We run drone training courses for colleges and want a petrol-electric octocopter that students can build, fly and service. Eight electric rotors steer it, and a petrol engine provides most of the lift.

1. Volume and price: 60 a year, as a middle-priced product.
2. Payload: 2 kg. Our payload clamp grips a 25 mm round bar lying across the nose, and needs 400 mm of free height below it.
3. Mass: 12 kg dry, without payload.
4. Size ready to fly: no more than 1.75 m over the rotors and 1.1 m high.
5. Transport: our staff must be able to get it through a 1 m wide opening, by hand and without tools.
6. Endurance: 30 minutes in the air with the payload.
7. Engine: it must take the 32 cc two-stroke we already stock and service. This gives 2.2 kW at 12,900 rpm, and has a 54 mm centrifugal clutch, a recoil starter and a face with four M5 threads on a 78 mm circle.
8. Batteries: 22.2 V packs, to suit our chargers, changed in the field without tools.
9. Weather: outdoor use, in wind up to 10 m/s and light showers.
10. Landing: students land hard. Allow for 3 g with full fuel and payload.
11. Safety: the electric rotors must stay dead while someone pulls the starter. One control on the aircraft must stop everything, and so must the pilot's transmitter.
12. Upkeep: a student must be able to check the oil of any gearing without taking rotors off.

Choice of processes and suppliers is open.

---

**1. What has to be lifted**

The brief allows 12 kg dry. My parts add up to 13.8 kg without leads, so I size for that: 13.8 + 1.5 fuel + 2 payload = 17.3 kg, or 170 N. A 3 g landing is then 509 N, about 127 N per leg.

**2. Two lift propellers on one mast**

A single lift propeller is simpler, but its torque has to be cancelled. The lift drive needs about 4.4 N m. Four control rotors of one hand at their 0.4 N m peak give 1.6 N m, so a single propeller would spin the aircraft. Two propellers turning opposite ways cancel each other.

They are 720 mm across and 141 mm apart. I estimate 128 N from the pair at 4,130 rpm. The eight 356 mm control rotors supply the other 42 N, about 5 N each of an estimated 22 N. Their motors stand on a 1,200 mm circle, which leaves about 60 mm between the inner and outer discs.

**3. From 12,900 rpm to two opposite rotations**

- A 15 mm toothed belt on 20 and 30 teeth gives 1.5:1. It also lifts the drive from the low-slung engine to the mast.
- One 16-tooth bevel pinion between two facing 32-tooth wheels gives 2:1 in both directions at once. Two spur trains would need an extra idler.
- Together they give 3:1, so 4,300 rpm at the propellers.
- The engine gives 2,200 W / 1,351 rad/s = 1.63 N m, or 4.9 N m at the mast before losses, against 4.4 N m needed. That margin is thin.
- The belt pulls 1.63 / 0.0159 = 102 N. With pretension the clutch shaft sees about 155 N, 19 mm ahead of the nearer of two 6000 bearings 8 mm apart. That bearing takes 155 × 27 / 8 = 520 N, good for about 900 hours at full speed.

**4. A slender mast and a speed to avoid**

The inner shaft is 12 mm from its gear up to the lower propeller and 10 mm above it. Torsion in the plain 10 mm length is small: 16 × 2,200 / (π × 10³) = 11 MPa. Bending decides, so the shaft is hardened and ground 42CrMo4. I estimate 65 MPa in hover in a 12 m/s wind.

Its first bending mode should lie at 83 to 99 Hz. The two-blade propellers excite that at 2,500 to 3,000 rpm, so the governor passes 2,400 to 3,200 rpm on the ground and holds 3,400 or more in flight.

**5. A centre that holds the gearbox upright**

Two 1.5 mm plates of 7075 stand 34 mm apart. The arm clamps space them, and four webs tie the gearbox to two 2 mm side plates. These carry the engine and, with the tray, the packs and tank. The engine slides in slots to tension the belt, and two jack screws hold the setting. It has no rubber mounts, because the belt needs fixed centres.

**6. Arms that fold downward**

Swinging the arms sideways is awkward. Turned by 90°, an arm crosses its neighbour's line 306 × tan 45° = 306 mm from its fold, just where its motor sits. All eight would have to swing at the same time. They fold down instead, one by one.

- The pivot lies 24 mm below the tube axis, so thrust closes the joint.
- A captive thumb screw on top draws a cone into the folding half and removes play. Four turns free it.
- The front and rear hinges are clocked 30° so that those arms pass the rails.
- At the outer root clamp, 22 N × 457 mm = 10 N m on a 25 × 23 carbon tube gives 23 MPa.

**7. Legs, payload bar and balance**

Carbon rails carry the 25 mm payload bar 207 mm ahead of the mast, with its underside 563 mm above the ground. Legs splay 16° to skids 584 mm apart. In a 3 g landing a front leg bends at its knee by 127 N × 110 mm = 14 N m, or 65 MPa in an 18 × 16 tube. If only two legs touch, it is 130 MPa.

The engine sits behind the mast, with tank and packs ahead of it. I estimate the dry centre of mass 22 mm aft. Loaded it moves to (2 × 207 + 1.5 × 55 − 13.8 × 22) / 17.3 = 11 mm ahead, which the control rotors must trim.

**8. Power, leads and stopping**

- Two 8 Ah packs feed eight 30 A controllers through one main switch. At an estimated 20 A in hover, and 0.4 A for ignition and throttle servo, 80% of 16 Ah lasts 38 minutes.
- Phase leads run inside the arms, with two loose turns to allow for the fold. The belt has a duct where it passes the plates.
- Petrol hoses are 3 × 5 mm, and a vent hose runs down one leg.
- A 7.4 V converter feeds the ignition and throttle servo from the flight packs, through a fuse and ahead of the main switch. The servo gives 0.6 N m at its peak, against 0.2 N m in duty.
- A locking isolator kills the control rotors while the engine is pulled. A mushroom button opens both supplies. It faces aft, 862 mm from the mast, on a lower tube that is 502 mm longer than the other. On a tube of equal length it would stand at 379 mm, inside the ring of small rotors, which spans 420 to 775 mm. The folding arms pass the long tube with about 70 mm to spare, and a 3 g landing bends it by about 1.3 N m, or 6 MPa.
- Isolator and button stop the small rotors by closing one line. A broken lead would defeat both, so a resistor in the button's leads ends the line. If the power board finds the line broken, it keeps the rotors off on the ground and only warns in flight.

**9. Making 60 a year**

No piece justifies an injection mould.

- Centre plates, side plates and tray: laser-cut 7075, edges broken by router.
- Clamps, fold sockets, hangers and housings: milled aluminium, with features reachable from few sides.
- Shafts and hubs: turned. Seal tracks and the mast's bending length are ground.
- Tees, knees, belt guard and switch box: printed PA12, because their angles or thin walls are awkward to machine.
- Canopy: formed ASA sheet. Tank: rotomoulded HDPE.
- Exhaust: bent 304 tube. Servo bracket: cut and bent 5052.
- Power and ignition boards: FR4, made to our own layout.
- Bought: engine, muffler, gears, belt, pulleys, bearings, seals, motors, propellers, tubes, packs and the other electronics.

**10. Assembly and service**

1. Build the gearbox, the eight arms and the two side frames separately.
2. Screw clamps, webs and side plates to the lower plate, and the tray to the side plates, then add side frames, braces and cross tubes.
3. Fit belt guard, upper plate and gearbox. Slide in the engine, tension the belt, and add throttle and exhaust.
4. Slide each arm to its shoulder and close its clamps.
5. Fit boards, tank, controllers, deck, switch box, converter and packs.
6. Fit lower hub, canopy, lift propellers and control propellers, then the satellite receiver on its stalk.

Oil is checked, topped up and drawn off through a plugged port in the canopy. Packs come out after undoing straps and plugs.

**11. Check against the brief**

The model that follows lacks two changes asked for here, stronger motors for the small rotors and a second stop line, and its release waits for both. It also waits for the costing and for the buyer's answer on dry mass.

- Volume: met, no process needs more than 60 a year. Price: not costed; parts and labour must be priced before release.
- Payload: bar and free height met, 25 mm and 563 mm. The bar's cable tie sits 96 mm off the middle, clear of a central clamp. Lifting 2 kg: to be tested.
- Dry mass: missed, 13.8 kg plus leads and the stronger motors' extra against 12 kg. Metal plates are part of the price of simple making. All five weigh less than the 1.8 kg excess, so carbon wouldn't cure it. Question to the buyer: what dry mass is acceptable?
- Size: met, 1,550 mm over the rotors, about 1,620 mm with the safety button, and 991 mm high.
- Folding: met, about 0.80 m wide, with the blades first set along the arms. It goes through lengthwise, 1.27 m long.
- Endurance: to be tested, 38 minutes estimated from the packs and about an hour from the tank. Leads and stronger motors add weight and so raise the 20 A; 30 minutes allow 0.8 × 16 Ah / 0.5 h = 25.6 A.
- Engine fit: met, with four M5 screws on a 78 mm circle and a 54 mm bore in the clutch drum.
- Batteries: met. Both packs are 22.2 V and change without tools. The converter saves a 7.4 V ignition pack, which would have to be charged separately; ignition noise has to be tested. The flight packs slide out forwards, so a payload wider than about 120 mm comes off first.
- Wind and showers: to be tested. The switches are sealed, but the canopy is open below.
- 3 g landing: to be tested, above all the printed tees and knees.
- Safety: provided except when the stop line breaks in flight, which stays open until the second line is in. Switching and the check of the line are to be tested. A hand reaches the button from aft without passing under the small rotors. The transmitter is still the first choice while they turn.
- Oil check: met, the canopy's 26 mm port faces the sight glass, and all rotors stay on.

Weak spots, of which only the last is accepted:

- The engine runs near full power in loaded hover. Its torque at the mast, after belt and gear losses, must be measured at 4,130 rpm; if it is under 4.4 N m, the small rotors have to carry more.
- If it stops, the small rotors' 176 N barely exceeds the 170 N weight and leaves almost nothing for control. They need stronger motors, sized to land the loaded aircraft under control; current and added mass have to be worked out.
- If the stop line breaks in flight, button and isolator can't stop the small rotors until the aircraft is disarmed. Only the transmitter can. The button needs a second closing contact, with its own line to the main switch.
- The centre may rock on its frame, and the switch box on its long tube, within the flight speeds. A tap test on the first aircraft must settle both.
- Taking the canopy off means removing both lift propellers.

design.py (build123d, millimetres) builds the pieces and their assembly, and ends with product, the parts list, where each made piece names the folder of its shop programs. Its other words: bodies: what moves as one, the first standing still; joins: how the copies of a body hold; joints: a tree, each at 0 in the pose drawn; stops: copies that meet at the end of a range; loops: pins that close a linkage; couples: gears, screws, belts and cables; cables: drawn only; order: each copy with the way it comes from, and how far; show: about six seconds of the product at work; yearly: how many are made in a year; spec: the ratings, loads, sizes and flows of such a product; drives: what moves each axis; tools: tool points with their payload; balances: it walks, flies, swims or balances; tolerances: datums, sizes and fits that matter, by piece. Part 1 of 5:

FILE: design.py
"""Petrol-electric octocopter: two coaxial lift propellers on an engine-driven mast, eight electric control rotors on folding arms."""

import functools
from math import acos, atan2, copysign, cos, degrees, hypot, pi, radians, sin, sqrt, tan

from build123d import *


# The mast is the z axis, the nose points to -y.

# Arms. Sizes along an arm count from the mast.
ARMS, FIRST_ARM, DIHEDRAL = 8, 22.5, 4
ARM_D, ARM_BORE = 25, 23
ARM_START, FOLD_X, MOTOR_X, ARM_END = 107, 306, 604, 621
ARM_ANGLES = [FIRST_ARM + 360 / ARMS * k for k in range(ARMS)]
FOLD_CLOCKING = [0, -30, 30, 0, 0, -30, 30, 0]  # front and rear arms fold outward, past the rails
PROP_ANGLES = [98, 74, 102, 78, 86, 108, 88, 88]
END_CAP_D, END_CAP_L, CLIP_X, CLIPPED_ARMS, ARM_TIE_X = 30, 11, 398, {3: 180, 7: 0}, 205
LEAD_TIE, BUNDLE_D, STALK_LEAD_D, STALK_TIE_ZS, VENT_TIE_AT = (2.5, 1), 5, 2.5, (870, 810, 750), 188  # ties keep the satellite receiver's lead on its stalk, 38 from the lift blades' tips
TUBE_PLAY, LEAD_IN = 0.1, 0.5  # of a seat over its carbon tube, and the chamfer at its mouth

HUB_Z, PLATE_GAP, PLATE_T, PANEL_T = 667, 34, 1.5, 2
EDGE_BREAK = 0.3  # on both faces of the plates, round outline and windows, for hands, straps and leads
LOWER_TOP, UPPER_Z = HUB_Z - PLATE_GAP / 2, HUB_Z + PLATE_GAP / 2
LOWER_Z, UPPER_TOP = LOWER_TOP - PLATE_T, UPPER_Z + PLATE_T
CLAMP_R, CLAMP_T, CLAMP_W, CLAMP_PITCH, CLAMP_GAP = (108, 146), 7, 39, 31, 1
ROOT_W, ROOT_SLIT_Z, ROOT_THREAD, ROOT_LEAD_IN = 37, 19, 8, 0.8
ARM_Z = HUB_Z - sum(CLAMP_R) / 2 * tan(radians(DIHEDRAL))
CLAMP_RISE = (CLAMP_R[1] - CLAMP_R[0]) / 2 * tan(radians(DIHEDRAL))
PLATE_R, PLATE_EDGE, WINDOW_R, WINDOW_D, INNER_WINDOW_R, INNER_WINDOW_D, ROOT_WINDOW = 153, 22, 118, 45, 57, 36, 24
LEAD_WINDOWS = {LOWER_Z: (0, 180, 270), UPPER_Z: (0, 180, 270)}  # those that leads pass have grommets
LOOM_R, LOOM_SHIFT, LOOM_D = 88, 10, 20  # each arm's leads drop through a grommet, on the side that is away from the belt
SIDE_X, SIDE_Y, BLOCK, BLOCK_L, BLOCK_HOLE = 55, 140, 10, 20, 5
TOP_BLOCKS, LOW_BLOCKS = [(57, -1), (-57, 1)], [(124, -1), (0, 1), (-124, 1)]  # along y, and which way round
POST_D, WEB_T, WEB_THREAD = 9, 2.5, 10
TRAY_Z, TRAY_X, TRAY_FRONT, TRAY_WAIST = 425, 146, -165, (135, 210)
TRAY_TOP = TRAY_Z + PLATE_T
M3_CLEAR, M4_CLEAR, M5_CLEAR, M3_HEAD = 3.4, 4.5, 5.5, 6

# Folding joint, about the middle of its joint face
SOCKET_D, SOCKET_L, SOCKET_FLOOR, SOCKET_WAY, BLEND = 28, 33, 4, 21, 3.2
PIVOT_Z, PIVOT_D, PIVOT_W, PIVOT_L, PIVOT_PLAY = -24, 4, 17, 16, 0.03
# The pivot's nut drives a sleeve through one cheek, and squeezes the flanges of the knuckle's two nylon bushes against the other with 500 N: 0.7 N m, which brakes the arm and keeps it folded.
BUSH_D, BUSH_L, BUSH_FLANGE, FRICTION_T, THRUST_D, THRUST_L, WAVE_T = 6, 4, 9, 0.8, 8, 4, 0.5
FORK_W, FORK_L, FORK_R, FORK_PLAY, FORK_FLARE, SLOT_W, SLOT_Z, SLOT_R = 20, 16, 7, 0.4, 0.8, 10.2, 15, 2.6
TONGUE_W, TONGUE_CHAMFER, KNUCKLE_R, HEEL, KEEL_Z, NOTCH_Z, NOTCH_W = 9.9, 2, 6.5, 7.5, -23.5, -16.5, 7
FLANGE_Y = TONGUE_W / 2 + FRICTION_T
CHEEKS = -FLANGE_Y, FLANGE_Y + FORK_PLAY
LOCK_X, LOCK_Z, LOCK_TOP, LOCK_FLOOR, TONGUE_TIP, BAR_TOP = -6, 20.5, 25.5, -11.5, -10.5, 22
LOCK_D, LOCK_HEAD, LOCK_RING_Y, CONE_Y, CONE_ANGLE, UNLOCK_TURNS = 7, (12, 4), 6.25, 2.3, 60, 4
SEAT_D, DRAW, HOOK_W, HOOK_SLOPE = 7.4, 0.2, 4.4, 10  # the tongue's seat lies DRAW outboard of the screw, whose cone so pulls the joint shut
PINCH_X, PINCH_Z, SLIT_W, SAW_D, SAW_X = 27.5, -19, 1, 44, 39

# Motor mount and motor, about the tube's axis
SADDLE_L, SADDLE_TOP, SADDLE_FLOOR, SADDLE_THREAD, CAP_L, CAP_SEAT, CAP_BOTTOM = 26, 20, 16, 7, 16, -6, -14.5
SADDLE_BORE = 10  # under the motor's shaft
MOTOR_CROSS, PROP_PITCH = (25, 19), 12  # the usual 19 x 25 motor base, and two M3 for the propeller
MOTOR_HOLES = [(s * pitch / 2 * cos(radians(a)), s * pitch / 2 * sin(radians(a))) for pitch, a in zip(MOTOR_CROSS, (45, 135)) for s in (1, -1)]
MOTOR_D, MOTOR_H, MOTOR_SEAM, MOTOR_VENTS, BELL_SLOTS, PROP_HUB_T = 43, 46, 31, 6, 14, 5

# Blades: radius, chord, leading edge ahead of the radius, thickness, pitch angle
SMALL_BLADE = [(7, 14, 7, 4, 0), (26, 20, 9, 3.6, 14), (45, 39, 13, 3.2, 26), (64, 37, 13, 2.9, 23), (83, 32, 12, 2.6, 19), (102, 28, 11, 2.3, 15), (121, 24, 9, 2, 13), (140, 19, 7, 1.7, 11), (159, 14, 5, 1.4, 9), (178, 5, 0, 1, 8)]
LIFT_BLADE = [(14, 18, 9, 4.6, 0), (52, 24, 12, 5, 9), (91, 53, 23, 6, 22), (129, 62, 25, 5.5, 20), (168, 57, 23, 5, 16), (206, 50, 20, 4.4, 13), (245, 42, 17, 3.7, 11), (283, 33, 13, 3, 10), (322, 23, 8, 2.2, 8), (360, 6, 0, 1.2, 7)]
LIFT_ANGLE, LIFT_HUB_D, LIFT_HUB_T, LIFT_PCD, HUB_PLATE_T = -28, 36, 6, 27, 2
LOWER_PROP_Z, UPPER_PROP_Z = 838, 979

# Landing gear and rails
SKID_X, SKID_FRONT, SKID_REAR, TUBE_D, SLEEVE_D, SLEEVE_L, STRETCH = 292, -274, 254, 20, 36, 110, 0.5
SKID_Z = SLEEVE_D / 2
RAIL_X, RAIL_Z, RAIL_FRONT, RAIL_REAR = 130, 576, -418, 144
LEG_Y, LEG_D, LEG_SEAT, GRIP_D, GRIP_L = 125, 18, 12, 31, 85
LEG_SPAN = hypot(SKID_X - RAIL_X, RAIL_Z - SKID_Z)
SPLAY = degrees(atan2(SKID_X - RAIL_X, RAIL_Z - SKID_Z))
LOW_X, LOW_Z, LOW_FRONT, LOW_REAR, SWITCH_REAR = 155, 412, -142, 298, 800  # the switch tube ends outside the small rotors, which reach 775 from the mast
TEE_L, TEE_NECK, TEE_WALL, GLUE, EAR_W, EAR_OUT, TEE_SCREW_Z = 32, 38, 3.4, 0.2, 10, 16, 32
KNEE_BELOW, KNEE_ABOVE, KNEE_SCREW, TRAY_SCREW_X = 22, 24, 17, 140
BRACE_D, BRACE_LOW, BRACE_HIGH, LUG_T, LUG_R = 10, (264, 35), (131, 394), 10, 7
EYE_D, EYE_T, EYE_TIP, EYE_FLAT, EYE_FLOOR, EYE_L = 14, 8, 6, 11, 14, 32
BRACE_SPAN = hypot(BRACE_LOW[0] + BRACE_HIGH[0], BRACE_HIGH[1] - BRACE_LOW[1])
CROSS_Y, FRONT_BAR_Y, FRONT_BAR_D, BRANCH_L = -207, -403, 12, 26
HANGER_Y, HANGER_T, HANGER_HOLES, HANGER_EAR, HANGER_JAW, HANGER_SLIT, HANGER_THREAD = 104, 6, (106, 122), -16, 8, 2.5, 8.5
POST_Z, PLUG_L, PLUG_SPIGOT = 603, 6, 12
STALK_D, STALK_TOP, SEAT_H, ANTENNA_D = 8, 930, 6, 48

# Canopy: height, half width, reach forward and aft, fullness of the front and rear halves
CANOPY_TOP, CANOPY_WALL, CANOPY_PCD, MAST_HOLE, GROMMET_T = 810, 1.7, 48, 38, 1.5  # the mast hole passes over the hollow shaft's flange
CANOPY = [(810, 31, 33, 31, 2, 2), (806, 59, 70, 56, 2, 2), (797, 89, 111, 86, 2.1, 2.1), (782, 116, 150, 117, 2.2, 2.2), (762, 135, 184, 145, 2.3, 2.3), (737, 146, 212, 166, 2.4, 2.4),
          (712, 151, 230, 178, 2.6, 2.5), (685, 153, 241, 189, 2.8, 2.7), (655, 154, 246, 204, 3, 3), (620, 155, 249, 226, 3.3, 3.5), (580, 157, 252, 252, 3.5, 3.6), (540, 160, 255, 278, 3.6, 3.7)]
# Its rim in side view (y, z), arch by arch between the four tips
CANOPY_RIM = [[(-280, 747), (-260, 730), (-232, 710), (-208, 691), (-180, 668), (-155, 638), (-126, 592)],
              [(-99, 592), (-94, 630), (-87, 668), (-76, 686), (-55, 692), (0, 693), (55, 692), (76, 686), (87, 668), (94, 630), (97, 592)],
              [(116, 592), (128, 635), (145, 672), (166, 692), (200, 700), (280, 702)]]
TIP_Z = 588
HATCH_D, HATCH_X, HATCH_Z, HATCH_LEAN = 26, 150, 717, 8  # a plugged port in the right flank, in line with the gearbox's sight glass and fill plug

# Gearbox. It runs in 20 ml of gear oil, ISO VG 150, and sheds its 50 W through the webs and both centre plates
MODULE, PINION_TEETH, WHEEL_TEETH, FACE_WIDTH, WHEEL_BACK, PINION_BACK, SHIM = 1.5, 16, 32, 9, 26, 33, 0.5
# The tower's two 6903, the hub's 6801 and the clutch's two 6000 lie out of the oil: they are sealed and greased for life (2RS), and the mast's and hub's seals are packed with grease. The foot's 6000 and both 6900 are open
B6000, B6801, B6900, B6903 = (10, 26, 8), (12, 21, 5), (10, 22, 6), (17, 30, 7)
FOOT_Z = UPPER_TOP + 2.5
GEAR_Z = FOOT_Z + B6000[2] + SHIM + WHEEL_BACK
TOWER_Z = GEAR_Z + WHEEL_BACK + SHIM
CANOPY_SEAT, TOWER_H = CANOPY_TOP - CANOPY_WALL - TOWER_Z, CANOPY_TOP + 3 - TOWER_Z
PILOT, FLANGE_T, SEAL_T, FLOAT, PRESS, LIGHT_PRESS, SLIP = 4, 4, 5, 0.1, 0.02, 0.01, 0.04
HOUSING_H = TOWER_Z + PILOT - UPPER_TOP
HOUSING_W, CAVITY_D, HOUSING_FLOOR, BOSS_PCD, PAD_Y, PAD_W, PAD_H = 57, 53, 14, 66, 38, 38, 40
FOOT_THREAD, TOWER_THREAD, CAP_THREAD, CARTRIDGE_THREAD = 10, 10, 7, 7.5
CORD, GLAND_DEPTH, GLAND_W = 1, 0.8, 1.5  # O-rings, squeezed by a fifth
OIL_Y, LEVEL_Z, FILL_Z, GLASS_D, PLUG_THREAD, PLUG_WASHER_T, BREATHER_AT = 17, GEAR_Z - 12, GEAR_Z + 2, 10, 7, 1, (0, -22)  # the oil stands in the middle of the sight glass, and wets the pinion's teeth
WAIST_D, WAIST_END = 57.4, 54  # the housing's front corners are cut away between their screws
TRACK_D, TRACK_STEP, TRACK_ANGLE, MAST_SEAL_GAP = 14, 12, 20, 2  # each seal's lip rides up a cone onto its track
CAP_D, CAP_PCD, CARTRIDGE_D, CARTRIDGE_PCD, CARTRIDGE_END = 42, 34, 30, 38, 65
TOP_BEARING_Z = TOWER_Z + TOWER_H - SEAL_T - MAST_SEAL_GAP - B6903[2]
INNER_Y, OUTER_Y = PINION_BACK + SHIM, CARTRIDGE_END - SEAL_T - 1 - B6900[2]
# The inner shaft is 12 across up to the lower propeller. The mast's first mode is at 83 to 99 Hz: above its top speed of 72 Hz, but met by the two blades at 2500 to 3000 rpm.
# The governor runs through 2400 to 3200 rpm on the ground, and holds 3400 or more in flight. In 12 m/s of wind the shaft takes 65 MPa in hover, and would take 330 at resonance; hardened and ground, it endures over 450.
SHAFT_D, MAST_D, MAST_TAPER, HOLLOW_BORE = 10, B6801[0], 10, 13
SHAFT_Z, MAST_TOP, SHAFT_TOP = FOOT_Z + 0.5, LOWER_PROP_Z + LIFT_HUB_T + HUB_PLATE_T, UPPER_PROP_Z + LIFT_HUB_T - 0.5
HOLLOW_Z, WHEEL_FACE, NUT_SEAT, NUT_H, SHAFT_FLATS = GEAR_Z - 3, 12.5, 7.5, 8.7, 15.5
SHAFT_FLANGE_Z, LOWER_HUB_Z, HUB_CEILING, HUB_PILOT_D, TOP_SEAL = 824, 829, 1.5, 19, (16, 3)
MAST_BEARING_Z = LOWER_PROP_Z - HUB_CEILING - B6801[2]
HOLLOW_TOP = MAST_BEARING_Z - FLOAT
UPPER_HUB_Z, CROSS_BOLT_Z, CROSS_HOLE, HUB_FLATS, FLAT_W, HUB_FLANGE_T = 948, 966, PIVOT_D + 0.02, PIVOT_L + 0.2, 8, 7
GRIP_COLLAR, HUB_SLIT_L, HUB_PINCH_Z, HUB_PINCH_PITCH, HUB_PINCH_SEAT = (22, 9), 13, 5.5, 15, 4  # two M3 close the upper hub's collar with 4 kN, which carries the torque without play
PIN_D, WHEEL_KEY, PINION_PIN, NOSE_D, NOSE_Y = 3, 18.5, 29, 8, 17.5
KEY, KEY_L, KEY_DEPTH, END_THREAD, END_WASHER_T = 3, 10, 1.8, 12, 1.6  # parallel key 3 x 3, in seats to DIN 6885

# Belt drive: HTD 5M, 15 wide
BELT_PITCH, BELT_L, BELT_W, BELT_T, PITCH_LINE, LARGE_TEETH, SMALL_TEETH = 5, 600, 15, 2, 0.57, 30, 20
PULLEY_Y, PULLEY_W, GUIDE_D, GUIDE_T = 67, 18, 36, 1.5
GROOVE_R, GROOVE_DEPTH, GROOVE_FLARE, GROOVE_TIP = 1.6, 2.2, 6, 0.45  # the HTD 5M groove
LARGE_D, SMALL_D = (teeth * BELT_PITCH / pi - 2 * PITCH_LINE for teeth in (LARGE_TEETH, SMALL_TEETH))
BELT_RUN = BELT_L / 2 - (LARGE_TEETH + SMALL_TEETH) * BELT_PITCH / 4
CRANK_Z = GEAR_Z - (BELT_RUN + sqrt(BELT_RUN**2 - (LARGE_D - SMALL_D) ** 2 / 2)) / 2
GUARD, GUARD_WALL, GUARD_BELOW, GUARD_ABOVE = (56, 23), 1.2, 1, 9

# Clutch and engine: 54 mm clutch, four M5 on a 78 circle
CLUTCH_NOSE_Y, CLUTCH_BEARING_Y, DRUM_Y, ENGINE_Y, MOUNT_T, MOUNT_H, MOUNT_PITCH = 88, 91, 110, 130, 9, 70, 54
JACK_X, JACK_THREAD, BELT_TRAVEL = 35, 15, 6  # two jack screws draw the engine down from the tray, and keep it there
CLUTCH_D, DRUM_D, DRUM_L, ENGINE_PCD, CLIP_T, CLIP_D, CLIP_GROOVE = 54, 58, 18, 78, 1.2, 27.2, 1.3
CLUTCH_SHELL_Y, CLUTCH_ROOM, LIP_D, MOUNT_THREAD, MOUNT_WASHER_T, DRUM_FLOOR = DRUM_Y - 5, (DRUM_D + 4, DRUM_Y - 1), 21, 11, 1, 2
CYLINDER_Y, PORT_Z, INTAKE_X, EXHAUST_X, PORT_PITCH, CARB_L, CARB_PITCH = 190, 58, -58, 34, 40, 38, 26
FILTER_D, FILTER_L, FILTER_NECK, FILTER_PILOT = 50, 20, (36, 4.5), (18, 3)
HOSE_D, NIPPLE_D, BARB_D, BARB_L = 5, 3.2, 3.8, 3  # petrol hose 3 x 5, which the barbs stretch by a quarter
THROTTLE_X, SERVO_Y, HORN_R, HORN_RISE, THROTTLE_SWING = -78, 120, 15, 20, 37.5
BALL_D, BALL_Z, BALL_H = 4.8, 3.5, 5.3  # ball links let the rod follow the engine
HORN_Z = CRANK_Z + PORT_Z + HORN_RISE
SERVO, SERVO_HOLES, SERVO_OFFSET, SERVO_LUG, SERVO_WINDOW = (20, 40, 38), (10, 48), 10, 15, (20.6, 40.6)  # standard servo
BRACKET_T, BRACKET_Y, BRACKET_W, BRACKET_H, BRACKET_OUT, BRACKET_HOLES, BRACKET_DROP = 1.5, SERVO_Y - SERVO_OFFSET, 58, 20, 36, 36, 13
BRACKET_Z = HORN_Z - SERVO_LUG
HEADER_D, HEADER_WALL, HEADER_BEND, HEADER_X, HEADER_END, HEADER_FLANGE_T, GASKET_T = 20, 0.8, 32, 106, 34, 3, 1
COUPLER_D, COUPLER_GRIP, COUPLER_GAP, BAND_W = 25, 18, 8, 9  # a PTFE coupler lets engine and landing gear move apart
MUFFLER_Y, MUFFLER_Z, MUFFLER_D, MUFFLER_END, STUB_X, STUB_TOP, STUB_FOOT, HEAT_WASHER_T = 288, 322, 66, -204, -178, 388, 6, 3

# Tank, packs and electronics
TANK, TANK_Y, TANK_R, TANK_WALL, FILLER_Y, FILLER_D, PAD, PAD_YS = (102, 210, 108), -55, 14, 2, -65, 24, (60, 12, 12), (-130, 22)
TANK_STOPS = [(s * x, TANK_Y + y) for x, y in ((43, TANK[1] / 2 + 5), (TANK[0] / 2 - 0.5, 0.5 - TANK[1] / 2)) for s in (1, -1)]  # two pillars behind the tank, and two at its front corners
TANK_Z = TRAY_TOP + PAD[2]
PACK, PACK_X, PACK_R, STRAP_W, STRAP_T, PACK_STRAP_Y, TANK_STRAP_Y = (62, 195, 111), 95, 10, 22, 1.5, 5, -26
# PACK is the outside of a sleeve of closed-cell EVA foam. The 8 Ah pack stands on edge in it, on ribs 21 high, against the engine's shaking and a hard landing
CELLS, CELLS_R = (48, 178, 69), 4  # six pouch cells and their protection board, in shrink film
AIR_ROOM, AIR_R, AIR_ROOMS, AIR_PITCH = (26, 36, 98), 7, 4, 44  # between the ribs, in each half
LEAD_SLOT, BALANCE_HOLE, BALANCE_AT = (29, 65), 9, (77, 31)  # the slot's lower and upper edge; the hole's place from the middle, and its height
MAT_T = 1  # keeps each pack from sliding on the tray
PACK_Y, PACK_Z, STRAP_DROP = TRAY_FRONT + PACK[1] / 2, TRAY_TOP + MAT_T, MAT_T + PLATE_T
IGNITION, IGNITION_AT, TIE_XS, TIE_W, TIE_T = (80, 55, 44), (-40, -77), (-36, -12), 4, 1.2
CONVERTER, CONVERTER_AT = (30, 56, 16), (98, 80)  # feeds the ignition from the flight packs
RADIO, RADIO_AT, RADIO_LEAN, RADIO_SCREWS = (32, 14, 120), (16, -176, 436), 16, (-150, 46)
ESC, ESC_R = (46, 24, 11), 124
BOARD_T, BOARD_RISE, STANDOFF_L = 1.6, 6, 15
POWER_BOARD, POWER_Y, BOARD_HOLES = (96, 80), -73, [(43, 21), (-43, 21), (-43, -7), (43, -7)]  # it hangs under the lower plate, parts downward
MAIN_PADS, SUPPLY_SOCKET, STOP_SOCKET, FEED_SOCKET = [(-15.5, -32), (-5.5, -32), (5.5, -32), (15.5, -32)], (33, -35), (-40, -34.5), (-40, 7)
SOCKET_PITCH, SOCKET_ROWS = 9.5, (28, 33)  # eight XT30 sockets, plus and minus
DAMPERS, DAMPER_H, DECK_T = [(52, -57), (-52, -57), (20, -141), (-20, -141)], 20, 2
DAMPER_D, DAMPER_WALL, DAMPER_HOLE = 15, 0.7, 6  # hollow silicone balls of 0.7 N/mm: the deck's 104 g swing at 26 Hz, and feel 6% of the blade passing and 2% of the engine
DECK_TOP = UPPER_TOP + DAMPER_H + DECK_T
CONTROLLER, CONTROLLER_Y, RECEIVER, RECEIVER_AT, BUZZER_AT = (82, 44, 16), -112, (26, 36, 14), (-31, -68), (-53, -100)
KILL_BOARD, KILL_AT, KILL_HOLES = (60, 38), (14, -68), [(-26, 15), (26, -15), (26, 15), (-26, -15)]
KILL_SOCKETS = [(22, 0), (-20, 6), (-19, -5.5), (6, 7.25)]  # converter, ignition, flight controller, safety button
MAIN_PLUG, MAIN_PLUG_Y = (22, 10, 36), -138  # the plugs lie on the packs
# The safety button faces aft from the end of the switch tube, outside all propellers; the motor isolator stands over it.
SWITCH_BOX, BOX_BELOW, BOX_WALL, BOX_FLOOR, BOX_SPIGOT, BOX_BOSS, LID_T = (30, 48, 30), 15, 2, 3, 20, 7, 2.5
BUTTON_D, BUTTON_L, ISOLATOR, ISOLATOR_D, ISOLATOR_Z, BOX_INLET, BOX_INLET_Y = 12, 20, (13, 8, 14), 6, 18, 9, 16.5
BOX_TIE_YS, RAIL_TIE_Y = (178, 250, 420, 590, 752), 52
PROBE_X, PLUG_X, PROBE_Z, FLAG_X = 97, 42, 56, 186

CUT, BASE, X, Y, Z = Mode.SUBTRACT, (Align.CENTER, Align.CENTER, Align.MIN), Vector(1, 0, 0), Vector(0, 1, 0), Vector(0, 0, 1)
SIDES = (1, -1)
CORNERS = [(1, 1), (-1, 1), (-1, -1), (1, -1)]


def polar(r, angle):
    return r * cos(radians(angle)), r * sin(radians(angle))


def bolt_circle(pcd, count=4, start=45):
    return [polar(pcd / 2, start + 360 / count * k) for k in range(count)]


def turned(x, y, angle):
    return x * cos(radians(angle)) - y * sin(radians(angle)), x * sin(radians(angle)) + y * cos(radians(angle))


def rod(d, start, way, length, mode=Mode.ADD):
    """A round boss, or a hole, from a point along a direction."""
    with Locations(Plane(start, z_dir=way)):
        Cylinder(d / 2, length, align=BASE, mode=mode)


def block(xs, ys, zs, mode=Mode.ADD):
    with Locations((sum(xs) / 2, sum(ys) / 2, sum(zs) / 2)):
        Box(*(abs(b - a) for a, b in (xs, ys, zs)), mode=mode)


def holes(d, points, z=0, depth=200, way=Z):
    with Locations(*[Plane((x, y, z), z_dir=way) for x, y in points]):
        Cylinder(d / 2, depth, align=BASE, mode=CUT)


def mouth(d, start, way, size=LEAD_IN):
    """The lead-in of a bore that starts at a point and runs along a direction."""
    with Locations(Plane(start, z_dir=way)):
        Cone(d / 2 + size, d / 2 - size, 2 * size, align=BASE, mode=CUT)


def tapped(d, points, z, depth, way=Z):
    """Blind threads, with the drilled run-out under them."""
    pitch = {3: 0.5, 4: 0.7, 5: 0.8}[d]
    holes(d, points, z, depth, way)
    holes(d - pitch, points, z, depth + 2 * pitch, way)


def half_section(outside, bore=()):
    """The sketch of a turned piece, from its (diameter, z) corners outside and inside, both from the bottom up."""
    inside = list(bore) or [(0, outside[0][1]), (0, outside[-1][1])]
    return Face(Wire.make_polygon([(d / 2, 0, z) for d, z in [*outside, *reversed(inside)]]))


def lathe_piece(outside, bore=()):
    with BuildPart() as piece:
        revolve(half_section(outside, bore), Axis.Z)
    return piece.part


def tube(d, bore, length):
    with BuildPart() as piece:
        with BuildSketch():
            Circle(d / 2)
            Circle(bore / 2, mode=CUT)
        extrude(amount=length)
    return piece.part


def case(size, r=3):
    with BuildPart() as piece:
        with BuildSketch():
            RectangleRounded(size[0], size[1], r)
        extrude(amount=size[2])
        chamfer(piece.edges().group_by(Axis.Z)[-1], 1)
    return piece.part


def on_circle(sketch, r):
    """The corners where lugs meet a round body."""
    return [v for v in sketch.vertices() if abs(hypot(v.X, v.Y) - r) < 1e-4 and abs(v.Y) > 1e-4]


# ---------------------------------------------------------------- standard parts

HEADS = {2: (3.8, 2, 1.5), 3: (5.5, 3, 2.5), 4: (7, 4, 3), 5: (8.5, 5, 4)}


@functools.cache
def make_screw(d, length, button=False):
    """ISO 4762, or ISO 7380 with a button head."""
    across, high, key = (1.9 * d, 0.55 * d, d / 2 + 0.5) if button else HEADS[d]
    head = [(across, 0.15 * high), (0.85 * across, 0.6 * high), (0.5 * across, high)] if button else [(across, 0.9 * high), (0.9 * across, high)]
    with BuildPart() as screw:
        revolve(half_section([(0.76 * d, -length), (d, 0.12 * d - length), (d, 0), (across, 0), *head]), Axis.Z)
        with BuildSketch(Plane.XY.offset(0.45 * high)):
            RegularPolygon(key / 2, 6, major_radius=False)
        extrude(amount=high, mode=CUT)
    return screw.part


def make_tapping_screw(d, length):
    """With a pan head and a cross recess."""
    with BuildPart() as screw:
        revolve(half_section([(0.2 * d, -length), (d, 0.8 * d - length), (d, 0), (1.9 * d, 0), (1.9 * d, 0.48 * d), (1.25 * d, 0.83 * d)]), Axis.Z)
        with Locations((0, 0, 0.4 * d)), PolarLocations(0, 2, 0, 180):
            Box(d, 0.2 * d, d, align=BASE, mode=CUT)
    return screw.part


def make_hexagon_bolt(d, length):
    """ISO 4017, threaded to the head."""
    flats, high = {4: (7, 2.8)}[d]
    with BuildPart() as bolt:
        with BuildSketch():
            RegularPolygon(flats / 2, 6, major_radius=False)
        extrude(amount=high)
        revolve(half_section([(0.76 * d, -length), (d, 0.12 * d - length), (d, 0)]), Axis.Z)
    return bolt.part


@functools.cache
def make_nut(d, locking=True):
    """ISO 10511, or ISO 4032 without the nylon ring."""
    flats, hexagon, high = {3: (5.5, 2.4, 4), 4: (7, 3.2, 5)}[d]
    with BuildPart() as nut:
        with BuildSketch():
            RegularPolygon(flats / 2, 6, major_radius=False)
        extrude(amount=hexagon)
        if locking:
            rod(0.94 * flats, (0, 0, hexagon), Z, high - hexagon)
        holes(d, [(0, 0)])
    return nut.part


def make_pin(d, length, tip=0.3):
    return lathe_piece([(d - 2 * tip, 0), (d, tip), (d, length - tip), (d - 2 * tip, length)])


def make_spring_pin(length):
    """ISO 8752, drawn nearly as it sits: free, it is 0.3 over its hole"""
    with BuildPart() as pin:
        add(make_pin(PIN_D + 0.04, length))
        holes(PIN_D - 1.2, [(0, 0)])
        block((0, PIN_D), (-0.2, 0.2), (0, length), CUT)
    return pin.part


def make_shoulder_screw():
    with BuildPart() as screw:
        revolve(half_section([(2.3, -PIVOT_L - 7), (3, -PIVOT_L - 6.6), (3, -PIVOT_L), (PIVOT_D - 0.4, -PIVOT_L), (PIVOT_D, 0.2 - PIVOT_L), (PIVOT_D, 0), (7, 0), (7, 2.7), (6.4, 3)]), Axis.Z)
        with BuildSketch(Plane.XY.offset(1)):
            RegularPolygon(1, 6, major_radius=False)
        extrude(amount=2, mode=CUT)
    return screw.part


def make_o_ring(bore):
    with BuildPart() as ring:
        Torus((bore + CORD) / 2, CORD / 2)
    return ring.part


E_CLIP = 2.3, 6, 0.6  # DIN 6799


def make_e_clip():
    with BuildPart() as clip:
        add(tube(E_CLIP[1], E_CLIP[0], E_CLIP[2]))
        block((0, E_CLIP[1]), (-1, 1), (0, E_CLIP[2]), CUT)
    return clip.part


def make_inner_ring(size):
    bore, outside, width = size
    race = bore + 0.32 * (outside - bore)
    return lathe_piece([(race, 0), (race, width)], [(bore + 0.6, 0), (bore, 0.3), (bore, width - 0.3), (bore + 0.6, width)])


def make_outer_ring(size):
    bore, outside, width = size
    gap = bore + 0.32 * (outside - bore) + 0.5
    return lathe_piece([(outside - 0.6, 0), (outside, 0.3), (outside, width - 0.3), (outside - 0.6, width)], [(gap, 0), (gap, width)])


def make_seal(shaft, outside, width=SEAL_T):
    case_t, lip = (outside - shaft) / 5, 0.3 * (outside - shaft)
    return lathe_piece([(outside, 0), (outside, width)], [(outside - case_t, 0), (outside - case_t, 0.7 * width), (shaft + lip, 0.7 * width), (shaft + case_t, 0.2 * width), (shaft, 0.2 * width), (shaft, 0.36 * width), (shaft + lip / 2, width)])


def make_key():
    with BuildPart() as key:
        with BuildSketch(Plane.YZ):
            SlotOverall(KEY_L, KEY, rotation=90)
        extrude(amount=KEY)
    return key.part


def key_seat(d, z):
    """The seat of a key on the +x side of a shaft."""
    return Pos(d / 2 - KEY_DEPTH, 0, z) * make_key()


def keyway_to(d):
    return d / 2 - KEY_DEPTH + KEY + 0.2


def make_circlip():
    """DIN 472, with its two lugs."""
    lugs = [polar(CLIP_D / 2 - 1.9, s * 26) for s in SIDES]
    with BuildPart() as clip:
        with BuildSketch():
            Circle(CLIP_D / 2)
            Circle(CLIP_D / 2 - 2.4, mode=CUT)
            with Locations(*lugs):
                Circle(1.85)
                Circle(1, mode=CUT)
            Rectangle(CLIP_D, 7, align=(Align.MIN, Align.CENTER), mode=CUT)
        extrude(amount=CLIP_T)
    return clip.part


def make_slotted_nut():
    with BuildPart() as nut:
        revolve(half_section([(23, 0), (28, 1), (28, 6), (24, 6.5), (23, NUT_H)], [(17, 0), (17, NUT_H)]), Axis.Z)
        with PolarLocations(14, 4):
            Box(4, 4, 20, mode=CUT)
    return nut.part


def make_lead_tie(tube_d, lead_d):
    """A cable tie round a tube and a lead on its +x side, with its head toward -y."""
    (width, thickness), span = LEAD_TIE, (tube_d + lead_d) / 2
    lean = degrees(acos((tube_d - lead_d) / 2 / span))
    with BuildPart() as tie:
        with BuildSketch():
            with Locations((0, -tube_d / 2 - 2)):
                Rectangle(4.5, 4)
            for grow, mode in ((thickness, Mode.ADD), (0, CUT)):
                with BuildLine():
                    large = CenterArc((0, 0), tube_d / 2 + grow, lean, 360 - 2 * lean)
                    small = CenterArc((span, 0), lead_d / 2 + grow, -lean, 2 * lean)
                    Line(large @ 0, small @ 1)
                    Line(large @ 1, small @ 0)
                make_face(mode=mode)
        extrude(amount=width / 2, both=True)
    return tie.part


def nipple(start, way, length):
    """A hose nipple with one barb."""
    rod(NIPPLE_D, start, way, length - BARB_L)
    with Locations(Plane(Vector(start) + way * (length - BARB_L), z_dir=way)):
        Cone(BARB_D / 2, BARB_D / 2 - 0.5, BARB_L, align=BASE)


def make_strap(outline, width, thickness):
    """A closed band round an outline in x and z."""
    with BuildPart() as strap:
        with BuildSketch(Plane.XZ):
            inside = Polygon(*outline, align=None)
            offset(amount=thickness)
            add(inside, mode=CUT)
        extrude(amount=width / 2, both=True)
    return strap.part


def girth(x0, x1, z0, z1, r):
    """The outline that a strap takes over a box whose upper edges have the radius r."""
    cut = r * (2 - sqrt(2))
    return [(x0, z0), (x1, z0), (x1, z1 - cut), (x1 - cut, z1), (x0 + cut, z1), (x0, z1 - cut)]


# ---------------------------------------------------------------- centre frame

CLAMP_HOLES = [turned(r, s * CLAMP_PITCH / 2, a) for a in ARM_ANGLES for r in CLAMP_R for s in SIDES]
PILLARS = bolt_circle(BOSS_PCD)
BELT_Y = PULLEY_Y + PULLEY_W / 2
TOP_BLOCK_X, LOW_BLOCK_X = SIDE_X + PANEL_T + BLOCK / 2, SIDE_X - BLOCK / 2
TOP_BLOCK_HOLES = [(sx * TOP_BLOCK_X, sy * (TOP_BLOCKS[0][0] - BLOCK_HOLE)) for sx, sy in CORNERS]
LOW_BLOCK_HOLES = [(sx * LOW_BLOCK_X, y - way * BLOCK_HOLE) for sx in SIDES for y, way in LOW_BLOCKS]
TOP_SIDE_HOLES = [(y - way * BLOCK_HOLE, LOWER_Z - BLOCK / 2) for y, way in TOP_BLOCKS]
LOW_SIDE_HOLES = [(y + way * BLOCK_HOLE, TRAY_TOP + BLOCK / 2) for y, way in LOW_BLOCKS]
JACK_HOLES = [(s * JACK_X, ENGINE_Y - MOUNT_T / 2) for s in SIDES]
HANGER_SCREWS = [(sx * x, sy * HANGER_Y) for sx, sy in CORNERS for x in HANGER_HOLES]
KNEE_SCREWS = [(sx * TRAY_SCREW_X, sy * LEG_Y) for sx, sy in CORNERS]
RADIO_HOLES = [(RADIO_AT[0] + s * RADIO_SCREWS[1] / 2, TRAY_FRONT + 7) for s in SIDES]
STANDOFFS = [(x, POWER_Y + y) for x, y in BOARD_HOLES]
KILL_SCREWS = [(KILL_AT[0] + x, KILL_AT[1] + y) for x, y in KILL_HOLES]


def lead_side(angle):
    """Each controller's leads keep to the side that is away from the belt."""
    return -copysign(1, sin(radians(2 * angle)))


LOOM_HOLES = [turned(LOOM_R, LOOM_SHIFT * lead_side(a), a) for a in ARM_ANGLES]
GUARD_OUTSIDE = [v + 2 * GUARD_WALL for v in GUARD]


def centre_plate(lobes):
    with BuildSketch() as plate:
        corners = []
        for a in ARM_ANGLES:
            corners += [turned(PLATE_R, s * PLATE_EDGE, a) for s in (-1, 1)]
            sx, sy = (copysign(1, v) for v in polar(1, a + FIRST_ARM))
            if lobes and (a + FIRST_ARM) % 90 == 45:
                corners.append((sx * (HANGER_HOLES[1] + 8), sy * (HANGER_Y + 8)))
        Polygon(*corners, align=None)
        fillet(plate.vertices(), 6)
        with PolarLocations(WINDOW_R, ARMS):
            Circle(WINDOW_D / 2, mode=CUT)
        with PolarLocations(INNER_WINDOW_R, 3, 180, 270):
            Circle(INNER_WINDOW_D / 2, mode=CUT)
        with Locations((0, BELT_Y)):
            RectangleRounded(*[v + 0.4 for v in GUARD_OUTSIDE], 3, mode=CUT)
    return plate.sketch


def make_lower_plate():
    with BuildPart() as plate:
        extrude(centre_plate(lobes=True), PLATE_T)
        with BuildSketch():
            with PolarLocations(sum(CLAMP_R) / 2, ARMS, FIRST_ARM):
                RectangleRounded(ROOT_WINDOW, ROOT_WINDOW, 6)
            Circle(WINDOW_D / 2)
        extrude(amount=PLATE_T, mode=CUT)
        holes(M3_CLEAR, CLAMP_HOLES + STANDOFFS + HANGER_SCREWS)
        holes(M4_CLEAR, PILLARS + TOP_BLOCK_HOLES)
    return plate.part


def make_upper_plate():
    with BuildPart() as plate:
        extrude(centre_plate(lobes=False), PLATE_T)
        holes(CAP_D + 0.4, [(0, 0)])
        holes(LOOM_D, LOOM_HOLES)
        holes(DAMPER_HOLE, DAMPERS)
        holes(M3_CLEAR, CLAMP_HOLES)
        holes(M4_CLEAR, PILLARS + TOP_BLOCK_HOLES)
    return plate.part


SIDE_OUTLINE = [(-SIDE_Y, TRAY_TOP), (SIDE_Y, TRAY_TOP), (SIDE_Y, 590), (80, LOWER_Z), (-72, LOWER_Z), (-SIDE_Y, 440)]
SIDE_WINDOWS = [[(-128, 440), (-8, 440), (-65, 632)], [(0, 452), (55, 636), (-55, 636)], [(8, 440), (104, 440), (104, 520), (84, 526), (84, 590), (65, 632)], [(96, 548), (128, 548), (128, 585), (96, 616)]]
BRACKET_SCREWS = [(BRACKET_Y + s * BRACKET_HOLES / 2, BRACKET_Z - BRACKET_DROP) for s in SIDES]
MOUNT_SCREWS = [(ENGINE_Y - MOUNT_T / 2, CRANK_Z + s * MOUNT_PITCH / 2) for s in SIDES]


def make_side_plate():
    """Lies flat: its x is the aircraft's y, its y the height. Both sides take the same plate"""
    with BuildPart() as plate:
        with BuildSketch() as outline:
            Polygon(*SIDE_OUTLINE, align=None)
            for window in SIDE_WINDOWS:
                Polygon(*window, align=None, mode=CUT)
            fillet(outline.vertices(), 5)
            with Locations(*MOUNT_SCREWS):
                SlotCenterToCenter(BELT_TRAVEL, 5.2, rotation=90, mode=CUT)  # the engine slides here to tension the belt
        extrude(amount=PANEL_T)
        holes(M4_CLEAR, TOP_SIDE_HOLES + LOW_SIDE_HOLES)
        holes(M3_CLEAR, BRACKET_SCREWS)
    return plate.part


def tray_slots():
    """Centre, and size in x and y, of each slot for a strap or tie."""
    slots, wide, thin = [], STRAP_W + 5, 4
    for s in SIDES:
        slots.append(((s * PACK_X, TRAY_FRONT + PACK[1] + thin / 2), wide, thin))
        slots += [((s * PACK_X + t * (PACK[0] + thin) / 2, PACK_STRAP_Y), thin, wide) for t in SIDES]
        slots.append(((s * (TANK[0] + thin) / 2, TANK_STRAP_Y), thin, wide))
        slots += [((x, IGNITION_AT[1] + s * (IGNITION[1] + thin) / 2), TIE_W + 5, thin) for x in TIE_XS]
        slots.append(((CONVERTER_AT[0] + s * (CONVERTER[0] + thin) / 2, CONVERTER_AT[1]), thin, wide))
    return slots


TRAY_WINDOWS = [((0, 75), 72, 78), ((-94, 76), 64, 72), ((0, -15), 76, 48), ((22, -81), 44, 66), ((-26, -77), 36, 42), (CONVERTER_AT, 18, 46), *[((s * PACK_X, y), 44, long) for s in SIDES for y, long in ((-124, 56), (-55, 62), (4, 36))]]


def make_tray():
    with BuildPart() as tray:
        with BuildSketch():
            with Locations((0, (TRAY_FRONT + SIDE_Y) / 2)):
                RectangleRounded(2 * TRAY_X, SIDE_Y - TRAY_FRONT, 8)
            with Locations(*[(s * (TRAY_WAIST[0] + TRAY_X), 0) for s in SIDES]):
                RectangleRounded(2 * TRAY_X, TRAY_WAIST[1], 10, mode=CUT)
            for centre, wide, long in TRAY_WINDOWS:
                with Locations(centre):
                    RectangleRounded(wide, long, 8, mode=CUT)
            for centre, wide, long in tray_slots():
                with Locations(centre):
                    RectangleRounded(wide, long, 1.9, mode=CUT)
        extrude(amount=PLATE_T)
        holes(M4_CLEAR, LOW_BLOCK_HOLES + KNEE_SCREWS + TANK_STOPS + JACK_HOLES)
        holes(M3_CLEAR, RADIO_HOLES)
    return tray.part


def make_deck():
    with BuildPart() as deck:
        with BuildSketch() as outline:
            Polygon((-64, -46), (-64, -120), (-34, -149), (34, -149), (64, -120), (64, -46), align=None)
            fillet(outline.vertices(), 6)
        extrude(amount=DECK_T)
        holes(DAMPER_HOLE, DAMPERS)
        holes(M3_CLEAR, KILL_SCREWS)
    return deck.part


def make_angle_block():
    """An M4 thread and, across it, a plain hole"""
    with BuildPart() as piece:
        Box(BLOCK, BLOCK_L, BLOCK)
        rod(4, (0, -BLOCK_HOLE, -BLOCK / 2), Z, BLOCK, CUT)
        rod(M4_CLEAR, (-BLOCK / 2, BLOCK_HOLE, 0), X, BLOCK, CUT)
    return piece.part


PILLAR = [(8.4, 0), (9, 0.3), (9, PLATE_GAP - 0.3), (8.4, PLATE_GAP)], [(M4_CLEAR, 0), (M4_CLEAR, PLATE_GAP)]


def make_pillar():
    return lathe_piece(*PILLAR)


WEB_L = hypot(TOP_BLOCK_HOLES[0][0] - PILLARS[0][0], TOP_BLOCK_HOLES[0][1] - PILLARS[0][1])


def make_frame_web():
    """Stands between the centre plates, from a bolt of the gearbox to a side plate"""
    with BuildPart() as web:
        with BuildSketch() as outline:
            Rectangle(WEB_L, WEB_T, align=(Align.MIN, Align.CENTER))
            with Locations((0, 0), (WEB_L, 0)):
                Circle(POST_D / 2)
            fillet([v for v in outline.vertices() if abs(abs(v.Y) - WEB_T / 2) < 1e-4], 6.5)
        extrude(amount=PLATE_GAP)
        holes(M4_CLEAR, [(0, 0)])
        tapped(4, [(WEB_L, 0)], 0, WEB_THREAD)
        tapped(4, [(WEB_L, 0)], PLATE_GAP, WEB_THREAD, -Z)
    return web.part


def make_belt_guard():
    """A duct through both centre plates, which hold it by its ribs"""
    with BuildPart() as guard:
        with BuildSketch(Plane.XY.offset(-PLATE_T - GUARD_BELOW)):
            RectangleRounded(*GUARD_OUTSIDE, 3)
        extrude(amount=GUARD_BELOW + PLATE_GAP + 2 * PLATE_T + GUARD_ABOVE)
        with GridLocations(GUARD[0] / 2, 1, 2, 1):
            Box(2, GUARD_OUTSIDE[1] + 4, PLATE_GAP, align=BASE)
        with BuildSketch():
            RectangleRounded(*GUARD, 3 - GUARD_WALL)
        extrude(amount=2 * PLATE_GAP, both=True, mode=CUT)
    return guard.part


LOW_CLAMP, HIGH_CLAMP = PLATE_GAP / 2 - CLAMP_RISE, PLATE_GAP / 2 + CLAMP_RISE
ROOT_STOP = ARM_START - CLAMP_R[0] / cos(radians(DIHEDRAL))
ROOT_HOLES = [(0, s * CLAMP_PITCH / 2) for s in SIDES]


def root_mouth(axis_z):
    """Where the bore of a root clamp meets its outer face."""
    return Vector(CLAMP_T / 2, 0, axis_z + CLAMP_T / 2 * tan(radians(DIHEDRAL)))


def make_root_clamp(axis_z, floor):
    """A slit clamp between the centre plates; its bore rises with the arm, and begins so far from its middle."""
    way, middle = Vector(cos(radians(DIHEDRAL)), 0, sin(radians(DIHEDRAL))), Vector(0, 0, axis_z)
    with BuildPart() as clamp:
        Box(CLAMP_T, ROOT_W, PLATE_GAP, align=BASE)
        rod(SOCKET_WAY, middle - way * CLAMP_T, way, 2 * CLAMP_T, CUT)
        rod(ARM_D + TUBE_PLAY, middle + way * floor, way, 2 * CLAMP_T, CUT)
        mouth(ARM_D + TUBE_PLAY, root_mouth(axis_z), -X, ROOT_LEAD_IN)
        block((-CLAMP_T, CLAMP_T), (0, ROOT_W), (ROOT_SLIT_Z, ROOT_SLIT_Z + SLIT_W), CUT)
        holes(M3_CLEAR, ROOT_HOLES[:1], ROOT_SLIT_Z)
        holes(3, ROOT_HOLES[:1])
        tapped(3, ROOT_HOLES[1:], 0, ROOT_THREAD)
        tapped(3, ROOT_HOLES[1:], PLATE_GAP, ROOT_THREAD, -Z)
    return clamp.part


def make_low_root_clamp():
    """The tube stops on its shoulder."""
    return make_root_clamp(LOW_CLAMP, ROOT_STOP)


def make_high_root_clamp():
    return make_root_clamp(HIGH_CLAMP, -CLAMP_T)


# ---------------------------------------------------------------- arms


def socket_section(x, top, below):
    """The sleeve across the arm at x, with a rib above and one below, each as (width, height)."""
    with BuildSketch(Plane.YZ.offset(x)) as section:
        Circle(SOCKET_D / 2)
        for width, z in filter(None, (top, below)):
            with Locations((0, z / 2)):
                Rectangle(width, abs(z))
        fillet(on_circle(section, SOCKET_D / 2), BLEND)
    return section.sketch


def tube_grip(side, rib):
    """Bore, cable way, notch, saw slit and pinch screw of a socket that points to that side."""
    rod(ARM_D + TUBE_PLAY, (side * SOCKET_FLOOR, 0, 0), X * side, SOCKET_L, CUT)
    rod(SOCKET_WAY, (0, 0, 0), X * side, SOCKET_L, CUT)
    mouth(ARM_D + TUBE_PLAY, (side * SOCKET_L, 0, 0), X * -side)
    with BuildSketch(Plane.XZ) as notch:
        with Locations((side * (FORK_L + NOTCH_W / 2), NOTCH_Z - SOCKET_L / 2)):
            SlotOverall(SOCKET_L, NOTCH_W, rotation=90)
    extrude(notch.sketch, rib, both=True, mode=CUT)
    rod(SAW_D, (side * SAW_X, -SLIT_W / 2, PINCH_Z + 1), Y, SLIT_W, CUT)
    rod(M3_CLEAR, (side * PINCH_X, 0, PINCH_Z), Y, rib / 2, CUT)
    rod(3, (side * PINCH_X, 0, PINCH_Z), -Y, rib / 2, CUT)

def make_inner_socket():
    """The fixed half of a fold: a fork below for the pivot, a fork above for the lock."""
    bottom = PIVOT_Z - FORK_R
    with BuildPart() as socket:
        extrude(socket_section(-SOCKET_L, None, (SLOT_W, KEEL_Z)), SOCKET_L - FORK_L)
        extrude(socket_section(-FORK_L, (FORK_W, LOCK_TOP), (PIVOT_W, bottom)), FORK_L)
        rod(2 * FORK_R, (0, -PIVOT_W / 2, PIVOT_Z), Y, PIVOT_W)
        with BuildSketch(Plane.XZ):
            Polygon((-FORK_L, KEEL_Z - 2), (-FORK_L, bottom), (-FORK_L + 5, bottom), align=None)
            Polygon((-FORK_L, LOCK_TOP), (-FORK_L, LOCK_TOP - 2), (-FORK_L + 2, LOCK_TOP), align=None)
        extrude(amount=FORK_W, both=True, mode=CUT)
        for (y0, y1), floor, way in ((CHEEKS, -HEEL, -1), ((-SLOT_W / 2, SLOT_W / 2), LOCK_FLOOR, 1)):
            with BuildSketch(Plane.YZ.offset(floor)):
                with Locations(((y0 + y1) / 2, way * (SLOT_Z + 12))):
                    RectangleRounded(y1 - y0, 24, SLOT_R)
            extrude(amount=SOCKET_L, mode=CUT)
        with BuildSketch(Plane.XY.offset(PIVOT_Z)):
            Polygon(*[(x, y + s * out) for s, y in zip((-1, 1), CHEEKS) for x, out in [(FORK_R - FORK_FLARE, 0), (FORK_R + FORK_FLARE, 2 * FORK_FLARE)][::-s]], align=None)
        extrude(amount=FORK_R, both=True, mode=CUT)
        tube_grip(-1, SLOT_W)
        for d, way in ((PIVOT_D + PIVOT_PLAY, -Y), (THRUST_D + PIVOT_PLAY, Y)):
            rod(d, (0, 0, PIVOT_Z), way, FORK_W, CUT)
            mouth(d, Z * PIVOT_Z + way * PIVOT_W / 2, -way, 0.3)
        rod(LOCK_D, (LOCK_X, 0, LOCK_Z), Y, FORK_W, CUT)
        mouth(LOCK_D, (LOCK_X, FORK_W / 2, LOCK_Z), -Y, 0.3)
        rod(4, (LOCK_X, 0, LOCK_Z), -Y, FORK_W, CUT)
    return socket.part


CONE_SLOPE = tan(radians(CONE_ANGLE / 2))
HOOK = [(LOCK_X + DRAW - x, LOCK_Z - z) for x, z in ((0, 0), polar(FORK_L, HOOK_SLOPE))]


def make_outer_socket():
    """The folding half: a knuckle with a heel that stops it at 90 degrees, and a tongue that hooks over the lock screw's shank."""
    bottom, low, tip = PIVOT_Z - HEEL, SLOT_Z + 0.5, TONGUE_TIP
    with BuildPart() as socket:
        extrude(socket_section(0, (TONGUE_W, LOCK_TOP), (TONGUE_W, bottom)), FORK_L)
        extrude(socket_section(FORK_L, (TONGUE_W, BAR_TOP), (TONGUE_W, KEEL_Z)), SOCKET_L - FORK_L)
        rod(2 * KNUCKLE_R, (0, -TONGUE_W / 2, PIVOT_Z), Y, TONGUE_W)
        with BuildSketch(Plane.YZ):
            Polygon(*[(s * y, z) for s in SIDES for y, z in [(TONGUE_W / 2 - TONGUE_CHAMFER, low), (TONGUE_W / 2, low + TONGUE_CHAMFER), (TONGUE_W / 2, LOCK_TOP)][::s]], align=None)
        extrude(amount=tip)
        with BuildSketch(Plane.XZ):
            Polygon((FORK_L, KEEL_Z - 2), (FORK_L / 2, bottom), (FORK_L, bottom), align=None)
            Polygon((tip, LOCK_TOP), (tip, LOCK_TOP - 2), (tip + 2, LOCK_TOP), align=None)
            SlotCenterPoint(HOOK[1], HOOK[0], HOOK_W)
        extrude(amount=FORK_W, both=True, mode=CUT)
        tube_grip(1, TONGUE_W)
        for s in SIDES:
            rod(BUSH_D, (0, 0, PIVOT_Z), Y * s, TONGUE_W, CUT)
            mouth(BUSH_D, (0, s * TONGUE_W / 2, PIVOT_Z), Y * -s, 0.3)
        with Locations(Plane((LOCK_X + DRAW, TONGUE_W / 2, LOCK_Z), z_dir=-Y)):
            Cone(SEAT_D / 2, 1, (SEAT_D / 2 - 1) / CONE_SLOPE, align=BASE, mode=CUT)
    return socket.part


def make_friction_bush():
    """Pressed into the knuckle up to its flange."""
    shank, bore = BUSH_D + 0.04, PIVOT_D + 0.05
    return lathe_piece([(shank - 0.6, -BUSH_L), (shank, 0.3 - BUSH_L), (shank, 0), (BUSH_FLANGE, 0), (BUSH_FLANGE, FRICTION_T)], [(bore, -BUSH_L), (bore, FRICTION_T - 0.3), (bore + 0.6, FRICTION_T)])


LOCK_BODY, LOCK_CLIP_Y, LOCK_HEAD_Y = LOCK_D - 0.05, -FORK_W / 2 - UNLOCK_TURNS * 0.7, FORK_W / 2 + 1
LOCK_THREAD, LOCK_END = (LOCK_CLIP_Y + 0.8, -3), LOCK_HEAD_Y + LOCK_HEAD[1]
LOCK_SCREW = [(2.4, LOCK_CLIP_Y - 2.2), (3, LOCK_CLIP_Y - 1.9), (3, LOCK_THREAD[0]), (4, LOCK_THREAD[0] + 0.5), (4, CONE_Y), (LOCK_BODY, CONE_Y + (LOCK_BODY - 4) / 2 / CONE_SLOPE), (LOCK_BODY, LOCK_HEAD_Y),
              (LOCK_HEAD[0] - 1, LOCK_HEAD_Y), (LOCK_HEAD[0], LOCK_HEAD_Y + 0.5), (LOCK_HEAD[0], LOCK_END - 0.5), (LOCK_HEAD[0] - 1, LOCK_END)]
LOCK_GROOVES = (E_CLIP[0], LOCK_CLIP_Y - E_CLIP[2], LOCK_CLIP_Y + 0.1), (LOCK_D - 2 * GLAND_DEPTH, LOCK_RING_Y - GLAND_W / 2, LOCK_RING_Y + GLAND_W / 2)


def make_lock_screw():
    """Its z is the fold's y. It draws its cone into the tongue from the far cheek; an O-ring keeps it from turning by itself, and an E-clip stops it when the arm is free. The head is knurled."""
    with BuildPart() as screw:
        revolve(half_section(LOCK_SCREW), Axis.Z)
        for d, *ends in LOCK_GROOVES:
            revolve(half_section([(LOCK_HEAD[0], z) for z in ends], [(d, z) for z in ends]), Axis.Z, mode=CUT)
    return screw.part


def make_motor_saddle():
    with BuildPart() as saddle:
        with BuildSketch(Plane.YZ) as section:
            Polygon(*[(s * y, z) for s in SIDES for y, z in [(CLAMP_W / 2, CLAMP_GAP / 2), (CLAMP_W / 2, 9), (13, 12), (13, SADDLE_TOP)][::s]], align=None)
            fillet(section.vertices().group_by(Axis.Y)[2], 6.2)
            Circle(ARM_D / 2, mode=CUT)
        extrude(amount=SADDLE_L / 2, both=True)
        holes(SADDLE_BORE, [(0, 0)])
        holes(M3_CLEAR, MOTOR_HOLES)
        holes(M3_HEAD, MOTOR_HOLES, depth=SADDLE_FLOOR)
        holes(3, [(0, s * CLAMP_PITCH / 2) for s in SIDES], CLAMP_GAP / 2, SADDLE_THREAD)
        holes(2.5, [(0, s * CLAMP_PITCH / 2) for s in SIDES], CLAMP_GAP / 2, SADDLE_THREAD + 1)
    return saddle.part


def make_saddle_cap():
    screws = [(0, s * CLAMP_PITCH / 2) for s in SIDES]
    with BuildPart() as cap:
        with BuildSketch(Plane.YZ):
            Polygon(*[(s * y, z) for s in SIDES for y, z in [(6, CAP_BOTTOM), (CLAMP_W / 2, CAP_SEAT), (CLAMP_W / 2, -CLAMP_GAP / 2)][::s]], align=None)
            Circle(ARM_D / 2, mode=CUT)
        extrude(amount=CAP_L / 2, both=True)
        holes(M3_CLEAR, screws, way=-Z)
        holes(M3_HEAD, screws, CAP_SEAT, way=-Z)
    return cap.part


def plug_profile(bore, head, length, hole):
    spigot = bore - 0.1
    return [(spigot - 1, -PLUG_SPIGOT), (spigot, 0.5 - PLUG_SPIGOT), (spigot, 0), (head - 1, 0), (head, 0.5), (head, length - 2), (head - 4, length)], [(bore - 3, -PLUG_SPIGOT), (bore - 3, length - 4), (hole, length - 4), (hole, length)]


END_CAP, TUBE_PLUG, SMALL_PLUG = plug_profile(ARM_BORE, END_CAP_D, END_CAP_L, 10), plug_profile(TUBE_D - 2, 30, PLUG_L, 6), plug_profile(LEG_D - 2, 24, PLUG_L, 6)


def make_arm_end_cap():
    return lathe_piece(*END_CAP)


def make_tube_plug():
    return lathe_piece(*TUBE_PLUG)


def make_small_plug():
    return lathe_piece(*SMALL_PLUG)


def pinch_ears(plane, bore, out, z, z0, z1):
    """Ears, slit and bolt hole on the +x side of a printed collar about that plane's z axis."""
    with Locations(plane):
        with Locations(((bore / 2 + 1 + out + 4.5) / 2, 0, z)):
            Box(out + 4.5 - bore / 2 - 1, EAR_W, 10)
        with Locations((out, 0, z)):
            Cylinder(M3_CLEAR / 2, 2 * EAR_W, rotation=(90, 0, 0), mode=CUT)
        with Locations((out, 0, (z0 + z1) / 2)):
            Box(2 * out, 1.5, z1 - z0, mode=CUT)


CLIP_OUT = 18.5


def make_arm_clip():
    """A plain collar on the two side arms."""
    with BuildPart() as clip:
        Cylinder(ARM_D / 2 + 2.5, 14)
        pinch_ears(Plane.XY, ARM_D, CLIP_OUT, 0, -7, 7)
        Cylinder((ARM_D + TUBE_PLAY) / 2, 14, mode=CUT)
        mouth(ARM_D + TUBE_PLAY, (0, 0, -7), Z)
    return clip.part


def make_tube_tie():
    """A cable tie round a 25 mm tube, its head toward +x."""
    with BuildPart() as tie:
        Cylinder(ARM_D / 2 + TIE_T, TIE_W)
        block((ARM_D / 2, ARM_D / 2 + 5), (-3, 3), (-3, 3))
        Cylinder(ARM_D / 2, 2 * TIE_W, mode=CUT)
    return tie.part


def make_motor_stator():
    with BuildPart() as stator:
        revolve(half_section([(34, 0), (41, 4), (41, 6.5), (14, 6.5), (14, 11), (35, 11), (35, 28), (14, 28), (14, 32)], [(5.06, 0), (5.06, 32)]), Axis.Z)
        with Locations((0, 0, 20)), PolarLocations(15, 12):
            Box(9, 1.6, 20, mode=CUT)
        with PolarLocations(19, MOTOR_VENTS, 180 / MOTOR_VENTS):
            Box(7, 7, 5.5, align=BASE, mode=CUT)
        rod(5.5, (15, 0, 3.4), X, 8)
        holes(3, MOTOR_HOLES, depth=5.5)
    return stator.part


def make_motor_rotor():
    with BuildPart() as rotor:
        revolve(half_section([(MOTOR_D - 1, 7.5), (MOTOR_D, 8), (MOTOR_D, MOTOR_SEAM - 0.4), (MOTOR_D - 0.8, MOTOR_SEAM), (MOTOR_D, MOTOR_SEAM + 0.4), (MOTOR_D, 34), (MOTOR_D - 4, 38), (22, 42), (20, 42), (20, MOTOR_H), (4, MOTOR_H), (4, MOTOR_H + PROP_HUB_T)],
                             [(36, 7.5), (36, 34), (12, 37), (12, 32), (5, 32), (5, 1), (0, 1), (0, MOTOR_H + PROP_HUB_T)]), Axis.Z)
        with BuildSketch(Plane.XY.offset(MOTOR_SEAM + 2)):
            with PolarLocations(MOTOR_D / 2, MOTOR_VENTS, 180 / MOTOR_VENTS):
                SlotOverall(20, 8)
        extrude(amount=MOTOR_H, mode=CUT)
        with Locations((0, 0, MOTOR_SEAM - 2)), PolarLocations(MOTOR_D / 2, BELL_SLOTS):
            Box(9, 3, 2.5, mode=CUT)
        holes(3, bolt_circle(PROP_PITCH, 2, 90), MOTOR_H, 6.5, -Z)
    return rotor.part


def blade(rows, hand, z):
    """A cambered blade along +x; hand 1 leads toward +y, for a propeller that turns anticlockwise from above."""
    sections = []
    for r, chord, ahead, thick, pitch in rows:
        camber = 0.001 * pitch * chord
        spot = lambda along, up: Vector(r, hand * turned(ahead - along * chord, up, pitch)[0], z + turned(ahead - along * chord, up, pitch)[1])
        sections.append(Wire([Edge.make_bezier(spot(0, 0), spot(0.08, camber + s * thick * 0.8), spot(0.6, camber + s * thick / 2), spot(1, 0)) for s in SIDES]))
    return Solid.make_loft(sections)


def make_propeller(rows, hand, hub_d, hub_t, bore, screws, clear):
    one = blade(rows, hand, hub_t / 2)
    with BuildPart() as propeller:
        Cylinder(hub_d / 2, hub_t, align=BASE, rotation=(0, 0, 90))
        holes(bore, [(0, 0)])
        holes(clear, screws)
        with PolarLocations(0, 2):
            add(one)
    return propeller.part


def make_control_propeller(hand):
    return make_propeller(SMALL_BLADE, hand, 23, PROP_HUB_T, 4.05, bolt_circle(PROP_PITCH, 2, 90), 3.2)


def make_lift_propeller(hand, bore):
    return make_propeller(LIFT_BLADE, hand, LIFT_HUB_D, LIFT_HUB_T, bore, bolt_circle(LIFT_PCD), 4.2)
